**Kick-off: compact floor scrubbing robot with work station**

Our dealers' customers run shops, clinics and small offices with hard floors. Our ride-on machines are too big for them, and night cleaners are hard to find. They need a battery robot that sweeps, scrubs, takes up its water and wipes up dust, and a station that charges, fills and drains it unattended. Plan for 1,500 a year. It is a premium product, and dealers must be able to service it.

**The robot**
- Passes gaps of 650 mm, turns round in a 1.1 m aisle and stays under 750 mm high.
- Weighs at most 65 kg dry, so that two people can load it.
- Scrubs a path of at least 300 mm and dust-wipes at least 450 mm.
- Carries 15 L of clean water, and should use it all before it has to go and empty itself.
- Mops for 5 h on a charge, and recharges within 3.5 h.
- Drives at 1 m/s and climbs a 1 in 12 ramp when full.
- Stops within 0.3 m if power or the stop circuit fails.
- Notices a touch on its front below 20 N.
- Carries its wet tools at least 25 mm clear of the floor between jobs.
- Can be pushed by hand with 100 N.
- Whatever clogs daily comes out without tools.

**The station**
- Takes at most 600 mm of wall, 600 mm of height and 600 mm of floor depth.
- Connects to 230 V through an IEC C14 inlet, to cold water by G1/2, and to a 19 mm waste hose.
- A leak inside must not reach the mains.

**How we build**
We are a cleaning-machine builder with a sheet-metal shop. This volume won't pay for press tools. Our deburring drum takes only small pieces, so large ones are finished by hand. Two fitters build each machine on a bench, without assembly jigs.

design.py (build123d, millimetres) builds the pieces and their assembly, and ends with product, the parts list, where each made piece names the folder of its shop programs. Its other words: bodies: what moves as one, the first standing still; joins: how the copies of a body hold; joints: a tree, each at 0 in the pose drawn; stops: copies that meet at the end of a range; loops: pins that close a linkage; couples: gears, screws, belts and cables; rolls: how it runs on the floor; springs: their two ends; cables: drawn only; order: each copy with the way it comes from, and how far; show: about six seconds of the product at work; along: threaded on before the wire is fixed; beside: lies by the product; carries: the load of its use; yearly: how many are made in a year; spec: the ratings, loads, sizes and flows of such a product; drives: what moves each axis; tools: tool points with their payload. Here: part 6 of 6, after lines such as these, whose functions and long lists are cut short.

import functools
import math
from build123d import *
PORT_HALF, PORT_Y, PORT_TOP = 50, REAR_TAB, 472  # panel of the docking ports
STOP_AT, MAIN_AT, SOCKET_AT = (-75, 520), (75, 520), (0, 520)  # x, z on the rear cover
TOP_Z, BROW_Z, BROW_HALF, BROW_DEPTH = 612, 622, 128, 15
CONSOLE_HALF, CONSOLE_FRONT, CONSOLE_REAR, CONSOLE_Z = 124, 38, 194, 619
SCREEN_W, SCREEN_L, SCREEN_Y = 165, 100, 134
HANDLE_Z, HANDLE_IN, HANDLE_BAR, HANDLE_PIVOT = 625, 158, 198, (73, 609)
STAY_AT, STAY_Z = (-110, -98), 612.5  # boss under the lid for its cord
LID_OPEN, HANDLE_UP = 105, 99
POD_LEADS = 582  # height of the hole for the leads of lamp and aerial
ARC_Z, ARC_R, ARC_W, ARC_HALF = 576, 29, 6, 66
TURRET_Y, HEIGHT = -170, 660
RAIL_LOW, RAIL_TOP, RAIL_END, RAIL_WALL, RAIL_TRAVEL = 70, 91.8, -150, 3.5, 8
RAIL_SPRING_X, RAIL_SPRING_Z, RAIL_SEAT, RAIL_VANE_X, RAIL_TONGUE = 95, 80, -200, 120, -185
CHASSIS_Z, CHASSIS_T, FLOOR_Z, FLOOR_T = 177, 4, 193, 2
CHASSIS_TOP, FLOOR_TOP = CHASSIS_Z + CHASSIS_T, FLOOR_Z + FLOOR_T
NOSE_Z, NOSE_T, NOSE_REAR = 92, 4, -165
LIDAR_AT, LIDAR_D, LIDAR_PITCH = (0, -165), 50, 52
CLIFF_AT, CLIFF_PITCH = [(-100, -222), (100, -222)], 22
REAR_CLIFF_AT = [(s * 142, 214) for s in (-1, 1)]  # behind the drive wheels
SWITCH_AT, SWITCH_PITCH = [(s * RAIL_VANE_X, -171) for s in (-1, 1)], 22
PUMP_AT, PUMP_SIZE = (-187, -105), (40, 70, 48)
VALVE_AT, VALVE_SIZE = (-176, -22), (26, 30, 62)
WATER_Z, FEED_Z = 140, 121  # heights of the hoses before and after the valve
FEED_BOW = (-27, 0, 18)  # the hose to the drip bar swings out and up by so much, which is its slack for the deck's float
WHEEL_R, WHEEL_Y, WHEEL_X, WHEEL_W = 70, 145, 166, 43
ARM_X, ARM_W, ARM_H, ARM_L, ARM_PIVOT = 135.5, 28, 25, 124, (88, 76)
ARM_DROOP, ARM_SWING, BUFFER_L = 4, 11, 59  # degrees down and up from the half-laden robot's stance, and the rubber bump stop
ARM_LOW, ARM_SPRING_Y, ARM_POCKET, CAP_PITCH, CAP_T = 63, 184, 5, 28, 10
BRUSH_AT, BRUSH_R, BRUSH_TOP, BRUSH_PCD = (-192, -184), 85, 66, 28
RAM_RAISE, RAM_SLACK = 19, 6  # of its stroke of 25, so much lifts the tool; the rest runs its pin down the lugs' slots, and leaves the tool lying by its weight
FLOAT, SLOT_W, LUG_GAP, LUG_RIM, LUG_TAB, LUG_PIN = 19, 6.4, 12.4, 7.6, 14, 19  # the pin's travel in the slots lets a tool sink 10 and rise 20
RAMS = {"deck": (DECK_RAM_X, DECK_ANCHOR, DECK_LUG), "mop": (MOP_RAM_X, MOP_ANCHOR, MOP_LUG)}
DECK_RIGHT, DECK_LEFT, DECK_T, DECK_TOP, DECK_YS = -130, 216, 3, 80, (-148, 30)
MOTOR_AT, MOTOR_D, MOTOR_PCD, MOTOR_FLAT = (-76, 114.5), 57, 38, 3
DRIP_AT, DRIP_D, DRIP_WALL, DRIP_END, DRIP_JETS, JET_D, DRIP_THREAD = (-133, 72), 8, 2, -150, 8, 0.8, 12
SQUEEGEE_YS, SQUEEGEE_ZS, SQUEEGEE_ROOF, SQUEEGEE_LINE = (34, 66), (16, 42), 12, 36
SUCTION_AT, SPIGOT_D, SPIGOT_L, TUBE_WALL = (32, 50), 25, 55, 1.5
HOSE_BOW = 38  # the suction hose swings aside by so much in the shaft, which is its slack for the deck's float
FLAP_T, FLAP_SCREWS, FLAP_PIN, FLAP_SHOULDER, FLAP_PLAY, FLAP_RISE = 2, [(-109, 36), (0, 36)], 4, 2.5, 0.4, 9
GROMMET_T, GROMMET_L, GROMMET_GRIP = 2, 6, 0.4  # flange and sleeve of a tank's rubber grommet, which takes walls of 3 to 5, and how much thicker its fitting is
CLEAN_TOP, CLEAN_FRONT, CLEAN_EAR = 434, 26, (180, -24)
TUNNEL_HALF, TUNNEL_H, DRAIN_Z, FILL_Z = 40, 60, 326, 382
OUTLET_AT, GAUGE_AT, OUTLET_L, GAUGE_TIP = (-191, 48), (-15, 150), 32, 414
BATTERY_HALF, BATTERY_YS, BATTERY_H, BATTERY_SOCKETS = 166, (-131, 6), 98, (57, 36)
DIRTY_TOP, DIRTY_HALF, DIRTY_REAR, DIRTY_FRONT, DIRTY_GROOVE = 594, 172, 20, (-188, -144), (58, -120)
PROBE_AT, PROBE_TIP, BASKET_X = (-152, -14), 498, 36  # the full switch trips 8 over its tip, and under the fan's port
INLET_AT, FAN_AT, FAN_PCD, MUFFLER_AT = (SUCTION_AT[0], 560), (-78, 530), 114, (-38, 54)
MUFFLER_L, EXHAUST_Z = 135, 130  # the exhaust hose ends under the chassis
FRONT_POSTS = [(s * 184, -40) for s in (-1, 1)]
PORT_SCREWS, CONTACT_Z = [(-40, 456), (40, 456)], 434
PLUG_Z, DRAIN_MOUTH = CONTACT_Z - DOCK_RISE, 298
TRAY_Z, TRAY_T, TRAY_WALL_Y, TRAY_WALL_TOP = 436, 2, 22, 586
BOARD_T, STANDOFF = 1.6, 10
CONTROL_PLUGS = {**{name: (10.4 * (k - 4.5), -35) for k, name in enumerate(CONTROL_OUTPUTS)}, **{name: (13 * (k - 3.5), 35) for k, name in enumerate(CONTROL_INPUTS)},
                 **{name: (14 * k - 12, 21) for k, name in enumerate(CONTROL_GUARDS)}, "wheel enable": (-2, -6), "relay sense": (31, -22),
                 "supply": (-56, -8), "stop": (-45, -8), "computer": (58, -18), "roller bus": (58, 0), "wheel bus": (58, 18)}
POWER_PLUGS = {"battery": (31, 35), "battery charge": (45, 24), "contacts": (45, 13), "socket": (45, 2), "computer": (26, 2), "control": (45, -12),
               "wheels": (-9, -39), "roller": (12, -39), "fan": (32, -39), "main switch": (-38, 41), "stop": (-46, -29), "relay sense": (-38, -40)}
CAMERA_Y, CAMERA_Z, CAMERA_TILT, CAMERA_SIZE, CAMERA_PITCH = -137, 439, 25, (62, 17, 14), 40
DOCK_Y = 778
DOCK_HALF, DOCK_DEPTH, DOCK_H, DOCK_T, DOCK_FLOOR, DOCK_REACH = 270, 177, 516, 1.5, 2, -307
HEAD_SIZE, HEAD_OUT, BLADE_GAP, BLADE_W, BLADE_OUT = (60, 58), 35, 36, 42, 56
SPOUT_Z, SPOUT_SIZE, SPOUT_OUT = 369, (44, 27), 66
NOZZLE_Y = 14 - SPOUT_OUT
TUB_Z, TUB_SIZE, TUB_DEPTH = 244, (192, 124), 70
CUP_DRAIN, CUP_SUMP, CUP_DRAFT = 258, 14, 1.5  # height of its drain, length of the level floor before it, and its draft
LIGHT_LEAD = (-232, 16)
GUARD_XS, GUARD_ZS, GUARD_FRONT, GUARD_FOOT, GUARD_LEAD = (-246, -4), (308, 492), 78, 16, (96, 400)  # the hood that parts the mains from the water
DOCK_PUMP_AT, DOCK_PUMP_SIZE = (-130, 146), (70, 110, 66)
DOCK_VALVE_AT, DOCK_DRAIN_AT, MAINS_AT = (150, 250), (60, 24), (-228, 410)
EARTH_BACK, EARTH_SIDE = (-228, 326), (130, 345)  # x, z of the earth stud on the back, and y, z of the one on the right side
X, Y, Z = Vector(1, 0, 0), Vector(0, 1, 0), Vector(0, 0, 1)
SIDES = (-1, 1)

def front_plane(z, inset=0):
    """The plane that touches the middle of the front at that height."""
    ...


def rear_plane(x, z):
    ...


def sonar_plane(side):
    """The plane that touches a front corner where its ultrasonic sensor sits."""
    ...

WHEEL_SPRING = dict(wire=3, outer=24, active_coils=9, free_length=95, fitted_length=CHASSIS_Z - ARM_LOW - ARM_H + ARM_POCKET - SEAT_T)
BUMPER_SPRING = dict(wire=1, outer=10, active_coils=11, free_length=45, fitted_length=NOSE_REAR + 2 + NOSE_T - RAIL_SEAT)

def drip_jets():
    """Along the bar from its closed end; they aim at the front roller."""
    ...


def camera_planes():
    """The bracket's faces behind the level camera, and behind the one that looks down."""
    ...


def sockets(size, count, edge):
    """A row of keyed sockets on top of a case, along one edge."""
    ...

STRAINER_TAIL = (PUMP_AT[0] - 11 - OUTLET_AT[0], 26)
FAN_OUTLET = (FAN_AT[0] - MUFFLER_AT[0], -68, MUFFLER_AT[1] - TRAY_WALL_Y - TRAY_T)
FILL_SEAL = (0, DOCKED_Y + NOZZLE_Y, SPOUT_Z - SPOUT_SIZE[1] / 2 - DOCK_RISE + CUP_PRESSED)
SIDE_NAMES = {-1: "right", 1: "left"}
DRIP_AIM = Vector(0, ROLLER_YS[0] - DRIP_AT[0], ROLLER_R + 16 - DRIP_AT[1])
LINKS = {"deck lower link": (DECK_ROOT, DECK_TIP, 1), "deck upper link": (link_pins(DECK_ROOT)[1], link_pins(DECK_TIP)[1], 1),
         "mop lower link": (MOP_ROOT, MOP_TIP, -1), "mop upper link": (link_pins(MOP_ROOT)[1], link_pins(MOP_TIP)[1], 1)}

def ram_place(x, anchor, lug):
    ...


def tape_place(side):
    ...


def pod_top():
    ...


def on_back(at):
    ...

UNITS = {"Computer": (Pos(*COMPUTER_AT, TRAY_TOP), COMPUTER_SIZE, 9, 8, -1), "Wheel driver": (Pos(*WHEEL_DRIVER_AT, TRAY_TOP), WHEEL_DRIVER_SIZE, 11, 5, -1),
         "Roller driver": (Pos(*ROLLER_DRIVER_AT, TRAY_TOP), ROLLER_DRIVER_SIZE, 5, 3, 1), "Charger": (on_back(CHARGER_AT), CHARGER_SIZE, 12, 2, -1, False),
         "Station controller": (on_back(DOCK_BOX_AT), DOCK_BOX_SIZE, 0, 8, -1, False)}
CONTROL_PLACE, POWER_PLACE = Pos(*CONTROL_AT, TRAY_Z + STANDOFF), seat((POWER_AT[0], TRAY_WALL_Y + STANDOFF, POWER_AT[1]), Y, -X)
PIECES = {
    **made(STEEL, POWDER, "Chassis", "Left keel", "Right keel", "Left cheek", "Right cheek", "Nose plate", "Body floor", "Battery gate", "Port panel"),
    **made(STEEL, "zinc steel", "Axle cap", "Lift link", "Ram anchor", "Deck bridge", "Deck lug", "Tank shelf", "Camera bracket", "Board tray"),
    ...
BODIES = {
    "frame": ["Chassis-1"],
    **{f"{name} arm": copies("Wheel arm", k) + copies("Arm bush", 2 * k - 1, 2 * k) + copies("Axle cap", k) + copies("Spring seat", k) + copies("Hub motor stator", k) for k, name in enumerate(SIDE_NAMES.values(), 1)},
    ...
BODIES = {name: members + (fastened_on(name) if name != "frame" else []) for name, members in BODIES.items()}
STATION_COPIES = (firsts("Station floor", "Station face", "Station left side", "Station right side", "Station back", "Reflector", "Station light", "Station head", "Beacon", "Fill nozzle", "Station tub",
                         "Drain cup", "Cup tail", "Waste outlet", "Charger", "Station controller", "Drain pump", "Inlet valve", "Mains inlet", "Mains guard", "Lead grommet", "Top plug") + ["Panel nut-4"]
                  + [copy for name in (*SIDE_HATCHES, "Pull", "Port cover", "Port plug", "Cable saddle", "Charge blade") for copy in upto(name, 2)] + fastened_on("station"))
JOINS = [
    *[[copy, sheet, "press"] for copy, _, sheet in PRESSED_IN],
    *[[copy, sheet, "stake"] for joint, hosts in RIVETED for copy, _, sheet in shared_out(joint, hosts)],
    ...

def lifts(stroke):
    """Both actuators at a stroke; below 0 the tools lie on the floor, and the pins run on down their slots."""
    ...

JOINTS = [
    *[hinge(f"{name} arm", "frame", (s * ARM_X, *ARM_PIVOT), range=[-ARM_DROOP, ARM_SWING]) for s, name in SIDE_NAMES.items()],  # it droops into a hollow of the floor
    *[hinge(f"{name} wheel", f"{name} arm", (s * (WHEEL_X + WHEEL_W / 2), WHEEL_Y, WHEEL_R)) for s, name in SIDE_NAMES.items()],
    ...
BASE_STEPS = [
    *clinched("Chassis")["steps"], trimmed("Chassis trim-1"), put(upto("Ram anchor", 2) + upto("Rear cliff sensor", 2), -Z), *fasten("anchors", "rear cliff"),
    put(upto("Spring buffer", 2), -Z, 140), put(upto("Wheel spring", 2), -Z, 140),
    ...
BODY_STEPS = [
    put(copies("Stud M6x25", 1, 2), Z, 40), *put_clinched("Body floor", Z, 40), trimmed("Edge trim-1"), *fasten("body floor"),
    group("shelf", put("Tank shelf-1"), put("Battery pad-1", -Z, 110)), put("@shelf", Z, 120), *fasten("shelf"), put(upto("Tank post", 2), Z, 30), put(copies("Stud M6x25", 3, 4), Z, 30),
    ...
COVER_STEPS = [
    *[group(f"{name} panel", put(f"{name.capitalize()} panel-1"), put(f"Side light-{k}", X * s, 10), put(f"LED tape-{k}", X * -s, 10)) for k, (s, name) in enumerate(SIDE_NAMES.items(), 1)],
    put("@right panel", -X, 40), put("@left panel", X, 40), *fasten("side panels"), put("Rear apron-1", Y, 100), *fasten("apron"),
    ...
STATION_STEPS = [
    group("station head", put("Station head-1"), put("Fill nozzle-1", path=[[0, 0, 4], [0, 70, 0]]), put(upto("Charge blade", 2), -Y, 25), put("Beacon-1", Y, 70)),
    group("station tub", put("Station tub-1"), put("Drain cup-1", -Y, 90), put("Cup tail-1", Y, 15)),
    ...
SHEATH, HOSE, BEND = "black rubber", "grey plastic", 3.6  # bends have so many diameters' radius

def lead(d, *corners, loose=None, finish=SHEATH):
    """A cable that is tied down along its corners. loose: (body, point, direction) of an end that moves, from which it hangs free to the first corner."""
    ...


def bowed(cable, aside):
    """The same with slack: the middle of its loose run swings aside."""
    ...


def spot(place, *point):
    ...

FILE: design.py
def control(plug):
    return spot(CONTROL_PLACE, *CONTROL_PLUGS[plug], BOARD_T)


def power(plug):
    return spot(POWER_PLACE, *POWER_PLUGS[plug], BOARD_T)


def socket(name, k):
    place, size, _, count, edge = UNITS[name][:5]
    return spot(place, *sockets(size, count, edge)[k])


def battery(k):
    return BATTERY_SOCKETS[k], BATTERY_YS[1] + 8, FLOOR_TOP + BATTERY_H / 2


def behind(at, deep):
    return spot(rear_plane(*at).location, 0, 0, -deep)


def axle_end(side):
    return SIDE_NAMES[side] + " arm", Vector(side * (ARM_X - ARM_W / 2), WHEEL_Y, WHEEL_R), X * -side


def ram_lead(name):
    return name + " actuator", spot(ram_place(*RAMS[name]), -37, 0, 28), -X


def station(x, y, z):
    return x, y + DOCK_Y, z


PUMP_PORTS = [(PUMP_AT[0] + x, PUMP_AT[1] + PUMP_SIZE[1] / 2 + 12, WATER_Z) for x in (-11, 11)]
VALVE_PORTS = [(VALVE_AT[0], VALVE_AT[1] - VALVE_SIZE[1] / 2 - 12, z) for z in (WATER_Z, FEED_Z)]
WASTE_PORTS = [spot(on_back(DOCK_PUMP_AT), 0, end * (DOCK_PUMP_SIZE[1] / 2 + 16), DOCK_PUMP_SIZE[2] - 16) for end in SIDES]
CABLES = [
    lead(9, battery(0), (57, 54, 243), (57, 54, 477), (57, 120, 477), (144, 120, 477), (144, 120, 552), (78, 120, 552), power("battery")),  # battery
    lead(6, battery(1), (36, 75, 243), (54, 78, 288), (54, 78, 420), (6, 78, 456), (6, 78, 543), (63, 78, 543), power("battery charge")),  # battery's charge port
    lead(6, (3, PORT_Y - 4, PLUG_Z + 18), (3, 156, 450), (3, 156, 531), (63, 156, 531), power("contacts")),  # charging contacts
    lead(3, (-6, PORT_Y - 4, PLUG_Z + 18), (-6, 111, 450), (-48, 111, 450), (-48, 111, 495), (-150, 111, 495), socket("Computer", 7)),  # docking transceiver
    lead(6, behind(SOCKET_AT, 24), (0, 162, 519), (63, 162, 519), power("socket")),  # charging socket
    lead(3, behind(MAIN_AT, 30), (75, 135, 519), (147, 135, 519), (147, 135, 558), power("main switch")),  # main switch
    lead(4, behind(STOP_AT, 42) + X * 5, (-69, 168, 519), (-3, 168, 519), (-3, 168, 489), (-3, 81, 489), (153, 81, 489), power("stop")),  # stop button's first channel
    lead(4, behind(STOP_AT, 42) - X * 5, (-81, 129, 519), (-81, 129, 489), (-141, 129, 489), (-141, 159, 489), control("stop")),  # stop button's second channel
    lead(7, power("wheels"), (117, 126, 480), (117, 126, 534), (117, 204, 534), (21, 204, 534), socket("Wheel driver", 4)),  # wheel driver's supply
    lead(6, power("roller"), (96, 99, 480), (96, 99, 522), (150, 99, 522), socket("Roller driver", 2)),  # roller driver's supply
    lead(6, power("fan"), (75, 114, 480), (75, 114, 531), (75, 165, 531), (-63, 165, 531), (FAN_AT[0] + 16, TRAY_WALL_Y + 87, FAN_AT[1])),  # fan's supply
    lead(4, power("computer"), (81, 129, 519), (81, 129, 549), (-150, 129, 549), (-150, 99, 549), socket("Computer", 6)),  # computer's supply
    lead(5, power("control"), (63, 84, 507), (-24, 84, 507), (-24, 159, 507), (-153, 159, 507), control("supply")),  # control board's supply
    lead(3, control("computer"), (-39, 147, 501), (-105, 147, 501), (-105, 90, 501), (-150, 90, 501), socket("Computer", 5)),  # serial line
    lead(3, control("wheel bus"), (-39, 183, 486), (-9, 183, 486), (-9, 162, 486), (21, 162, 486), socket("Wheel driver", 2)),  # CAN to the wheel driver
    lead(3, control("wheel enable"), (-99, 159, 498), (-99, 180, 498), (21, 180, 498), socket("Wheel driver", 3)),  # wheel driver's safe torque off
    lead(3, power("relay sense"), (147, 51, 477), (147, 51, 453), (69, 51, 453), (69, 99, 453), (-39, 99, 453), (-39, 99, 492), (-39, 144, 492), (-66, 144, 492),
         control("relay sense")),  # the stop relay's contact, watched
    lead(3, control("roller bus"), (-39, 165, 513), (-3, 165, 513), (-3, 81, 513), (174, 81, 513), (174, 81, 489), (150, 81, 489),
         socket("Roller driver", 1)),  # CAN to the roller driver
    lead(3, control("fan speed"), (-48, 132, 486), (-48, 165, 486), (-93, 165, 486), (-93, 165, 531), (FAN_AT[0] - 16, TRAY_WALL_Y + 87, FAN_AT[1])),  # fan's speed
    lead(6, (-96, 123, 78), (-96, 69, 78), (21, 69, 78), (21, 69, 501), (21, 117, 501), socket("Wheel driver", 0), loose=axle_end(-1)),  # right hub motor, brake and encoder
    lead(6, (96, 123, 78), (96, 81, 78), (96, 81, 141), (-21, 81, 141), (-21, 81, 501), (-21, 138, 501), (21, 138, 501), socket("Wheel driver", 1),
         loose=axle_end(1)),  # left hub motor, brake and encoder
    lead(6, (18, -55, 165), (18, -33, 165), (132, -33, 165), (132, 66, 165), (48, 66, 165), (48, 66, 498), (150, 66, 498),
         socket("Roller driver", 0), loose=("deck", Vector(DECK_LEFT - 80, *MOTOR_AT), -X)),  # roller motor and Hall sensors
    lead(4, (-6, 117, 147), (-6, 102, 147), (-60, 102, 147), (-60, 72, 147), (-60, 72, 486), (-144, 72, 486), (-144, 132, 486), control("deck lift"),
         loose=ram_lead("deck")),  # deck lift
    lead(4, (-102, 117, 159), (-102, 78, 159), (-66, 78, 159), (-66, 78, 486), (-132, 78, 486), (-132, 132, 486), control("mop lift"),
         loose=ram_lead("mop")),  # mop lift
    lead(4, (BRUSH_AT[0], BRUSH_AT[1] + 17, 150), (-192, -147, 150), (-192, -147, 120), (-153, -147, 120), (-153, -147, 171), (-153, 63, 171),
         (-60, 63, 171), (-60, 63, 486), (-60, 102, 486), (-123, 102, 486), (-123, 132, 486), control("side brush")),  # side brush
    lead(4, (PUMP_AT[0] + PUMP_SIZE[0] / 2, PUMP_AT[1], 162), (-138, -105, 162), (-138, -105, 132), (-138, 48, 132), (-138, 48, 171), (-57, 48, 171),
         (-57, 81, 171), (-57, 81, 480), (-57, 162, 480), (-111, 162, 480), (-111, 132, 480), control("pump")),  # water pump
    lead(4, (VALVE_AT[0] + VALVE_SIZE[0] / 2, VALVE_AT[1], 162), (-132, -21, 162), (-132, 69, 162), (-66, 69, 162), (-66, 69, 480), (-102, 69, 480),
         (-102, 132, 480), control("water valve")),  # water valve
    lead(3, (VALVE_AT[0] + VALVE_SIZE[0] / 2, VALVE_AT[1] + 9, 165), (-144, -12, 165), (-144, 51, 165), (-66, 51, 165), (-66, 51, 468), (-66, 117, 468),
         (-66, 117, 489), (-81, 186, 489), control("flow")),  # flow sensor
    lead(4, (27, PORT_Y - 84, DRAIN_Z + 16), (27, 75, 342), (27, 75, 438), (-27, 75, 438), (-27, 75, 486), (-27, 132, 486), (-90, 132, 486),
         control("drain valve")),  # drain valve
    lead(3, (SWITCH_AT[0][0] + 4.5, SWITCH_AT[0][1] + 5, NOSE_Z - 8), (-114, -153, 84), (-114, -153, 174), (-123, -129, 174), (-123, 69, 174), (-54, 69, 174),
         (-48, 84, 174), (-48, 84, 495), (-48, 201, 495), (-114, 201, 495), control("right bumper")),  # right bumper switch
    lead(3, (*CLIFF_AT[0], NOSE_Z + NOSE_T + 14), (-99, -222, 171), (-138, -222, 171), (-138, 57, 171), (-63, 57, 171), (-63, 57, 477), (-117, 57, 477),
         (-117, 168, 477), (-90, 168, 477), (-90, 201, 477), control("right cliff")),  # right cliff sensor
    lead(3, spot(sonar_plane(-1).location, 9, 7, -10), (-183, -165, 270), (-183, -129, 270), (-207, -129, 270), (-207, -30, 270), (-207, -30, 444),
         (-177, -30, 444), (-177, 120, 444), (-177, 120, 495), (-141, 120, 495), (-141, 201, 495), control("right sonar")),  # right ultrasonic sensor
    lead(3, spot(tape_place(-1), 0, 100, 1), (-177, 6, 570), (-177, 6, 504), (-177, 87, 504), (-99, 87, 504), (-99, 87, 477), (-69, 87, 477),
         (-69, 132, 477), control("right light")),  # right side light
    lead(3, (SWITCH_AT[1][0] + 4.5, SWITCH_AT[1][1] + 5, NOSE_Z - 8), (126, -153, 84), (126, -153, 171), (126, 71, 171), (-18, 71, 171), (-42, 84, 171), (-42, 84, 480),
         (-42, 168, 480), (-102, 168, 480), (-102, 201, 480), control("left bumper")),  # left bumper switch
    lead(3, (*CLIFF_AT[1], NOSE_Z + NOSE_T + 14), (99, -222, 174), (123, -222, 174), (123, 71, 174), (-6, 71, 174), (-27, 78, 174), (-27, 78, 444),
         (-27, 201, 444), (-27, 201, 483), (-78, 201, 483), control("left cliff")),  # left cliff sensor
    lead(3, (REAR_CLIFF_AT[0][0] + 7, REAR_CLIFF_AT[0][1], 169), (21, 213, 169), (21, 84, 169), (21, 84, 507), (21, 186, 507), (-108, 186, 507),
         control("right rear cliff")),  # right rear cliff sensor
    lead(3, (REAR_CLIFF_AT[1][0] - 7, REAR_CLIFF_AT[1][1], 169), (27, 213, 169), (27, 84, 169), (27, 84, 504), (27, 189, 504), (-93, 189, 504),
         control("left rear cliff")),  # left rear cliff sensor
    lead(3, spot(sonar_plane(1).location, 9, 7, -10), (195, -150, 279), (195, -108, 279), (195, -108, 441), (195, 27, 441), (-129, 27, 441),
         (-129, 27, 513), (-129, 201, 513), control("left sonar")),  # left ultrasonic sensor
    lead(3, spot(tape_place(1), 0, -100, 1), (174, 6, 570), (174, 48, 570), (6, 48, 570), (6, 48, 480), (6, 72, 480), (-60, 72, 480), (-60, 132, 480),
         control("left light")),  # left side light
    lead(3, (*GAUGE_AT, CLEAN_TOP + GROMMET_T + 8), (-15, 150, 477), (-15, 177, 477), (-51, 177, 477), (-51, 201, 477), control("level gauge")),  # level gauge
    lead(3, (PROBE_AT[0], PROBE_AT[1] + 6, DIRTY_TOP + 6), (-153, 39, 600), (-63, 39, 600), (-63, 177, 600), (-63, 177, 477), (-63, 201, 477),
         control("full switch")),  # full switch
    lead(2.5, spot(front_plane(ARC_Z - 22).location, -2, 6, 1.5), (-2, -170, POD_LEADS), (-2, -150, POD_LEADS), (-3, -126, 582), (-3, -126, 603), (-135, -123, 603),
         (-168, -84, 603), (-168, 33, 603), (-168, 33, 564), (-168, 114, 564), (-81, 114, 564), (-81, 114, 474), (-81, 132, 474), control("pod lamp")),  # pod lamp, round the hatch
    lead(2.5, spot(pod_top(), 0, 0, -12), (2, TURRET_Y, POD_LEADS), (2, -150, POD_LEADS), (3, -129, 582), (3, -129, 606), (-138, -126, 606), (-171, -87, 606),
         (-171, 36, 606), (-171, 36, 492), (-150, 42, 492), socket("Computer", 0)),  # aerial, round the hatch
    lead(3.5, spot(camera_planes()[1].location, 0, CAMERA_SIZE[1] / 2, 3), (0, -150, 546), (-30, -150, 546), (-30, -150, 597), (-30, -120, 597),
         (-150, -120, 597), (-150, -27, 597), (-180, -27, 597), (-180, -27, 498), (-180, 51, 498), (-150, 51, 498), socket("Computer", 1)),  # upper camera
    lead(3.5, spot(camera_planes()[0].location, 0, -CAMERA_SIZE[1] / 2, 6), (0, -144, 411), (-54, -144, 411), (-54, -144, 600), (-54, -126, 600), (-135, -126, 600),
         (-168, -87, 600), (-168, 12, 600), (-150, 30, 600), (-150, 30, 501), (-150, 60, 501), socket("Computer", 2)),  # lower camera, round the hatch
    lead(4, (LIDAR_AT[0], LIDAR_AT[1] + 27, CHASSIS_Z - 13), (0, -117, 165), (0, -117, 135), (-129, -117, 135), (-129, -117, 171), (-129, 39, 171),
         (-57, 39, 171), (-57, 39, 477), (-120, 39, 477), (-120, 39, 507), (-150, 39, 507), (-150, 72, 507), socket("Computer", 3)),  # lidar
    lead(4, (-54, SCREEN_Y, CONSOLE_Z - 15.2), (-54, 135, 555), (-150, 135, 555), (-150, 81, 555), socket("Computer", 4)),  # screen
    lead(8, (OUTLET_AT[0] + STRAINER_TAIL[0], OUTLET_AT[1] - STRAINER_TAIL[1], WATER_Z), PUMP_PORTS[0], finish=HOSE),  # strainer to pump
    lead(8, PUMP_PORTS[1], VALVE_PORTS[0], finish=HOSE),  # pump to valve
    bowed(lead(8, (VALVE_AT[0], -57, FEED_Z), VALVE_PORTS[1], loose=("deck", Vector(DRIP_END, *DRIP_AT), -X), finish=HOSE), Vector(FEED_BOW)),  # valve to drip bar
    lead(30, (*MUFFLER_AT, FAN_AT[1] + FAN_OUTLET[1] - MUFFLER_L), (*MUFFLER_AT, EXHAUST_Z), finish=HOSE),  # exhaust, down the shaft and out under the chassis
    bowed(lead(30, (*SUCTION_AT, DRAIN_Z), (*SUCTION_AT, INLET_AT[1] - 55), loose=("deck", Vector(*SUCTION_AT, SQUEEGEE_ZS[1] - SQUEEGEE_ROOF + SPIGOT_L), Z),
               finish=HOSE), -X * HOSE_BOW),  # corrugated suction hose

    lead(30, (0, DIRTY_REAR + 26, DRAIN_Z), (0, PORT_Y - 112, DRAIN_Z), finish=HOSE),  # dirty tank to drain valve
    lead(1.5, (-150, -4, 617), (*FRONT_POSTS[0], TOP_Z + 5), loose=("lid", Vector(*STAY_AT, STAY_Z - 3), Y), finish="stainless steel"),  # the lid's cord
    lead(7, station(MAINS_AT[0] - 6, DOCK_DEPTH - 28, MAINS_AT[1] + 12), station(-234, 84, 423), station(-195, 84, 351), socket("Charger", 0)),  # mains to the charger
    lead(3, station(MAINS_AT[0] + 6, DOCK_DEPTH - 28, MAINS_AT[1] - 2), station(-222, 129, 408), station(-228, 129, 327),
         station(EARTH_BACK[0], DOCK_DEPTH - 12, EARTH_BACK[1]), finish="green plastic"),  # the back's earth
    lead(3, station(MAINS_AT[0] - 6, DOCK_DEPTH - 28, MAINS_AT[1] - 2), station(-234, 129, 408), station(-237, 129, 345),
         station(12 - DOCK_HALF, *EARTH_SIDE), finish="green plastic"),  # the cabinet's earth
    lead(7, socket("Charger", 1), station(-195, 84, 450), station(-120, 96, 400), station(36, *GUARD_LEAD), station(84, 84, 465),
         socket("Station controller", 7)),  # charger's outputs
    lead(4, station(0, 20 - HEAD_OUT, CONTACT_Z + BLADE_GAP / 2), station(0, 45, 453), station(84, 45, 444), socket("Station controller", 5)),  # upper blade
    lead(4, station(0, 20 - HEAD_OUT, CONTACT_Z - BLADE_GAP / 2), station(0, 8, 417), station(0, 8, 387), station(84, 8, 387), station(84, 107, 387),
         station(84, 107, 426), socket("Station controller", 3)),  # lower blade
    lead(3, station(0, 12.5 - HEAD_OUT, CONTACT_Z), station(0, 8, 435), station(60, 8, 435), station(60, 92, 435), station(84, 92, 435),
         socket("Station controller", 4)),  # beacon
    lead(3, station(*LIGHT_LEAD, DOCK_H - 6), station(-231, 17, 495), station(84, 17, 495), station(84, 63, 453), socket("Station controller", 6)),  # light bar
    lead(4, station(DOCK_VALVE_AT[0], DOCK_DEPTH - 30, DOCK_VALVE_AT[1] + 44), station(150, 146, 366), station(84, 146, 366), station(84, 116, 366),
         station(84, 116, 396), socket("Station controller", 0)),  # inlet valve and its flow meter
    lead(4, station(DOCK_PUMP_AT[0] + DOCK_PUMP_SIZE[0] / 2, DOCK_DEPTH - 30, DOCK_PUMP_AT[1]), station(84, 146, 147), station(84, 110, 147),
         station(84, 110, 405), socket("Station controller", 1)),  # waste pump
    lead(10, spot(on_back(DOCK_VALVE_AT), 0, 0, 62), station(DOCK_VALVE_AT[0], 45, DOCK_VALVE_AT[1]), station(DOCK_VALVE_AT[0], 45, SPOUT_Z),
         station(0, 45, SPOUT_Z), station(0, NOZZLE_Y + 22, SPOUT_Z), finish=HOSE),  # inlet valve to nozzle
    lead(16, station(0, TUB_DEPTH + 20.5, CUP_DRAIN), station(0, 144, CUP_DRAIN), WASTE_PORTS[1] + Z * 54, WASTE_PORTS[1], finish=HOSE),  # cup to waste pump
    lead(16, WASTE_PORTS[0], WASTE_PORTS[0] - Z * 54, station(DOCK_DRAIN_AT[0], 100, DOCK_DRAIN_AT[1]),
         station(DOCK_DRAIN_AT[0], DOCK_DEPTH - 22, DOCK_DRAIN_AT[1]), finish=HOSE),  # waste pump to outlet
]

product = {
    "name": "Compact floor scrubbing robot with work station",
    "yearly": 1500,
    "pieces": PIECES,
    "bodies": BODIES,
    "joins": JOINS,
    "joints": JOINTS,
    "loops": [loop for name, (x, _, lug) in RAMS.items() for loop in (
        {"between": [name + " upper link", name], "at": [0, *LINKS[name + " upper link"][1]], "axis": [1, 0, 0]},
        {"between": [name + " rod", name + " pin"], "at": [x, *lug], "axis": [1, 0, 0]})],
    "couples": [{"follows": name, "drive": "roller motor", "between": [pulley, "Motor pulley-1"], "belt": "Belt-1", **({"crossed": True} if name == "rear roller" else {})}
                for name, pulley in (("front roller", "Roller pulley-1"), ("rear roller", "Roller pulley-2"), ("return pulley", "Return pulley-1"))],
    "stops": [*[{"joint": f"{name} arm", "at": at, "between": pieces} for k, name in enumerate(SIDE_NAMES.values(), 1)
                for at, pieces in ((-ARM_DROOP, [f"Hub motor stator-{k}", f"{name.capitalize()} cheek-1"]), (ARM_SWING, [f"Spring seat-{k}", f"Spring buffer-{k}"]))],
              *[{"joint": name + " float.slide", "at": at, "between": [f"Lug pin-{k}", f"{name.capitalize()} lug-1"]} for k, name in enumerate(RAMS, 1) for at in (0, FLOAT)],
              *[{"joint": "splash flap", "at": at, "between": ["Splash flap-1", "Flap pin-1"]} for at in (0, FLAP_RISE)],
              *[{"joint": "bumper", "at": at, "between": ["Bumper-1", "Bumper pin-2"]} for at in (0, RAIL_TRAVEL)],
              *[{"joint": "lid", "at": at, "between": ["Lid-1", "Top cover-1"]} for at in (0, LID_OPEN)],
              *[{"joint": "handle", "at": at, "between": ["Handle-1", "Top cover-1"]} for at in (0, HANDLE_UP)]],
    "springs": [*[{"copy": f"Wheel spring-{k}", "from": ["frame", [s * ARM_X, ARM_SPRING_Y, CHASSIS_Z]], "to": [f"{name} arm", [s * ARM_X, ARM_SPRING_Y, CHASSIS_Z - WHEEL_SPRING["fitted_length"]]]}
                  for k, (s, name) in enumerate(SIDE_NAMES.items(), 1)],
                *[{"copy": f"Bumper spring-{k}", "from": ["frame", [s * RAIL_SPRING_X, RAIL_SEAT + BUMPER_SPRING["fitted_length"], RAIL_SPRING_Z]], "to": ["bumper", [s * RAIL_SPRING_X, RAIL_SEAT, RAIL_SPRING_Z]]}
                  for k, s in enumerate(SIDES, 1)]],
    "drives": [*[{"joint": f"{name} wheel", "by": [f"Hub motor stator-{k}", f"Hub motor wheel-{k}"], "rated": 6, "peak": 15, "speed": 900, "brake": True} for k, name in enumerate(SIDE_NAMES.values(), 1)],
               {"joint": "side brush", "by": ["Brush motor-1", "Brush motor shaft-1"], "rated": 0.7, "peak": 1.8, "speed": 900},
               {"joint": "roller motor", "by": ["Roller motor-1", "Roller motor rotor-1"], "rated": 0.48, "peak": 1.2, "speed": 18000},
               *[{"joint": name + " lift", "by": [f"Lift actuator-{k}", f"Lift actuator rod-{k}"], "rated": 300, "peak": 400, "speed": 10, "brake": True}  # the screw locks itself
                 for k, name in enumerate(RAMS, 1)]],
    "tools": [{"on": "Clean tank-1", "at": [0, 130, 310], "payload_kg": 15}],  # the water that it carries
    "carries": [{"on": ["Clean tank-1"], "newtons": 150}],
    "rolls": {"along": [0, -1, 0], "wheels": [["right wheel", "Hub motor wheel-1"], ["left wheel", "Hub motor wheel-2"], ["caster wheels", "Caster wheels-1"]]},
    "beside": STATION_COPIES,
    "cables": CABLES,
    "order": BASE_STEPS + BODY_STEPS + COVER_STEPS + STATION_STEPS,
    "show": [{"move": {**lifts(RAM_RAISE), "lid": 80, "handle": 60}, "seconds": 1.2},
             {"move": {**lifts(0), "lid": 0, "handle": 0}, "seconds": 1.2},
             {"move": lifts(-RAM_SLACK), "seconds": 0.4},
             {"light": True, "move": {"roll": 600, "side brush": 1440, "roller motor": 6480}, "seconds": 2.6, "steady": True},
             {"move": lifts(0), "seconds": 0.4},
             {"move": {"roll": 0, **lifts(RAM_RAISE)}, "seconds": 1.4}],
    "spec": {"size": [None, None, HEIGHT], "grams": 55000, "volts": 25.6, "watts": 200, "run_hours": 5,  # the mean draw while it mops
             "loads": [{"on": "Handle-1", "newtons": 100, "way": [0, 1, 0], "at": [0, HANDLE_BAR + 14, HANDLE_Z - 8]}, {"joint": "handle", "newtons": 100}],
             "flows": [{"of": "water", "bar": 0.1, "in": list(Vector(FILL_SEAL) - Z * 2), "out": [*OUTLET_AT, FLOOR_TOP - OUTLET_L + 2], "bore": 4},
                       {"of": "water", "bar": 0.5, "in": [DRIP_END + 2, *DRIP_AT], "out": list(Vector(DECK_LEFT - drip_jets()[0], *DRIP_AT) + DRIP_AIM.normalized() * 3.5), "bore": 0.7},
                       {"of": "water", "bar": 0.1, "in": [*SUCTION_AT, INLET_AT[1] - 53], "out": [0, DIRTY_REAR + 24, DRAIN_Z], "bore": 2.5}]},  # what the basket's slots let through
}
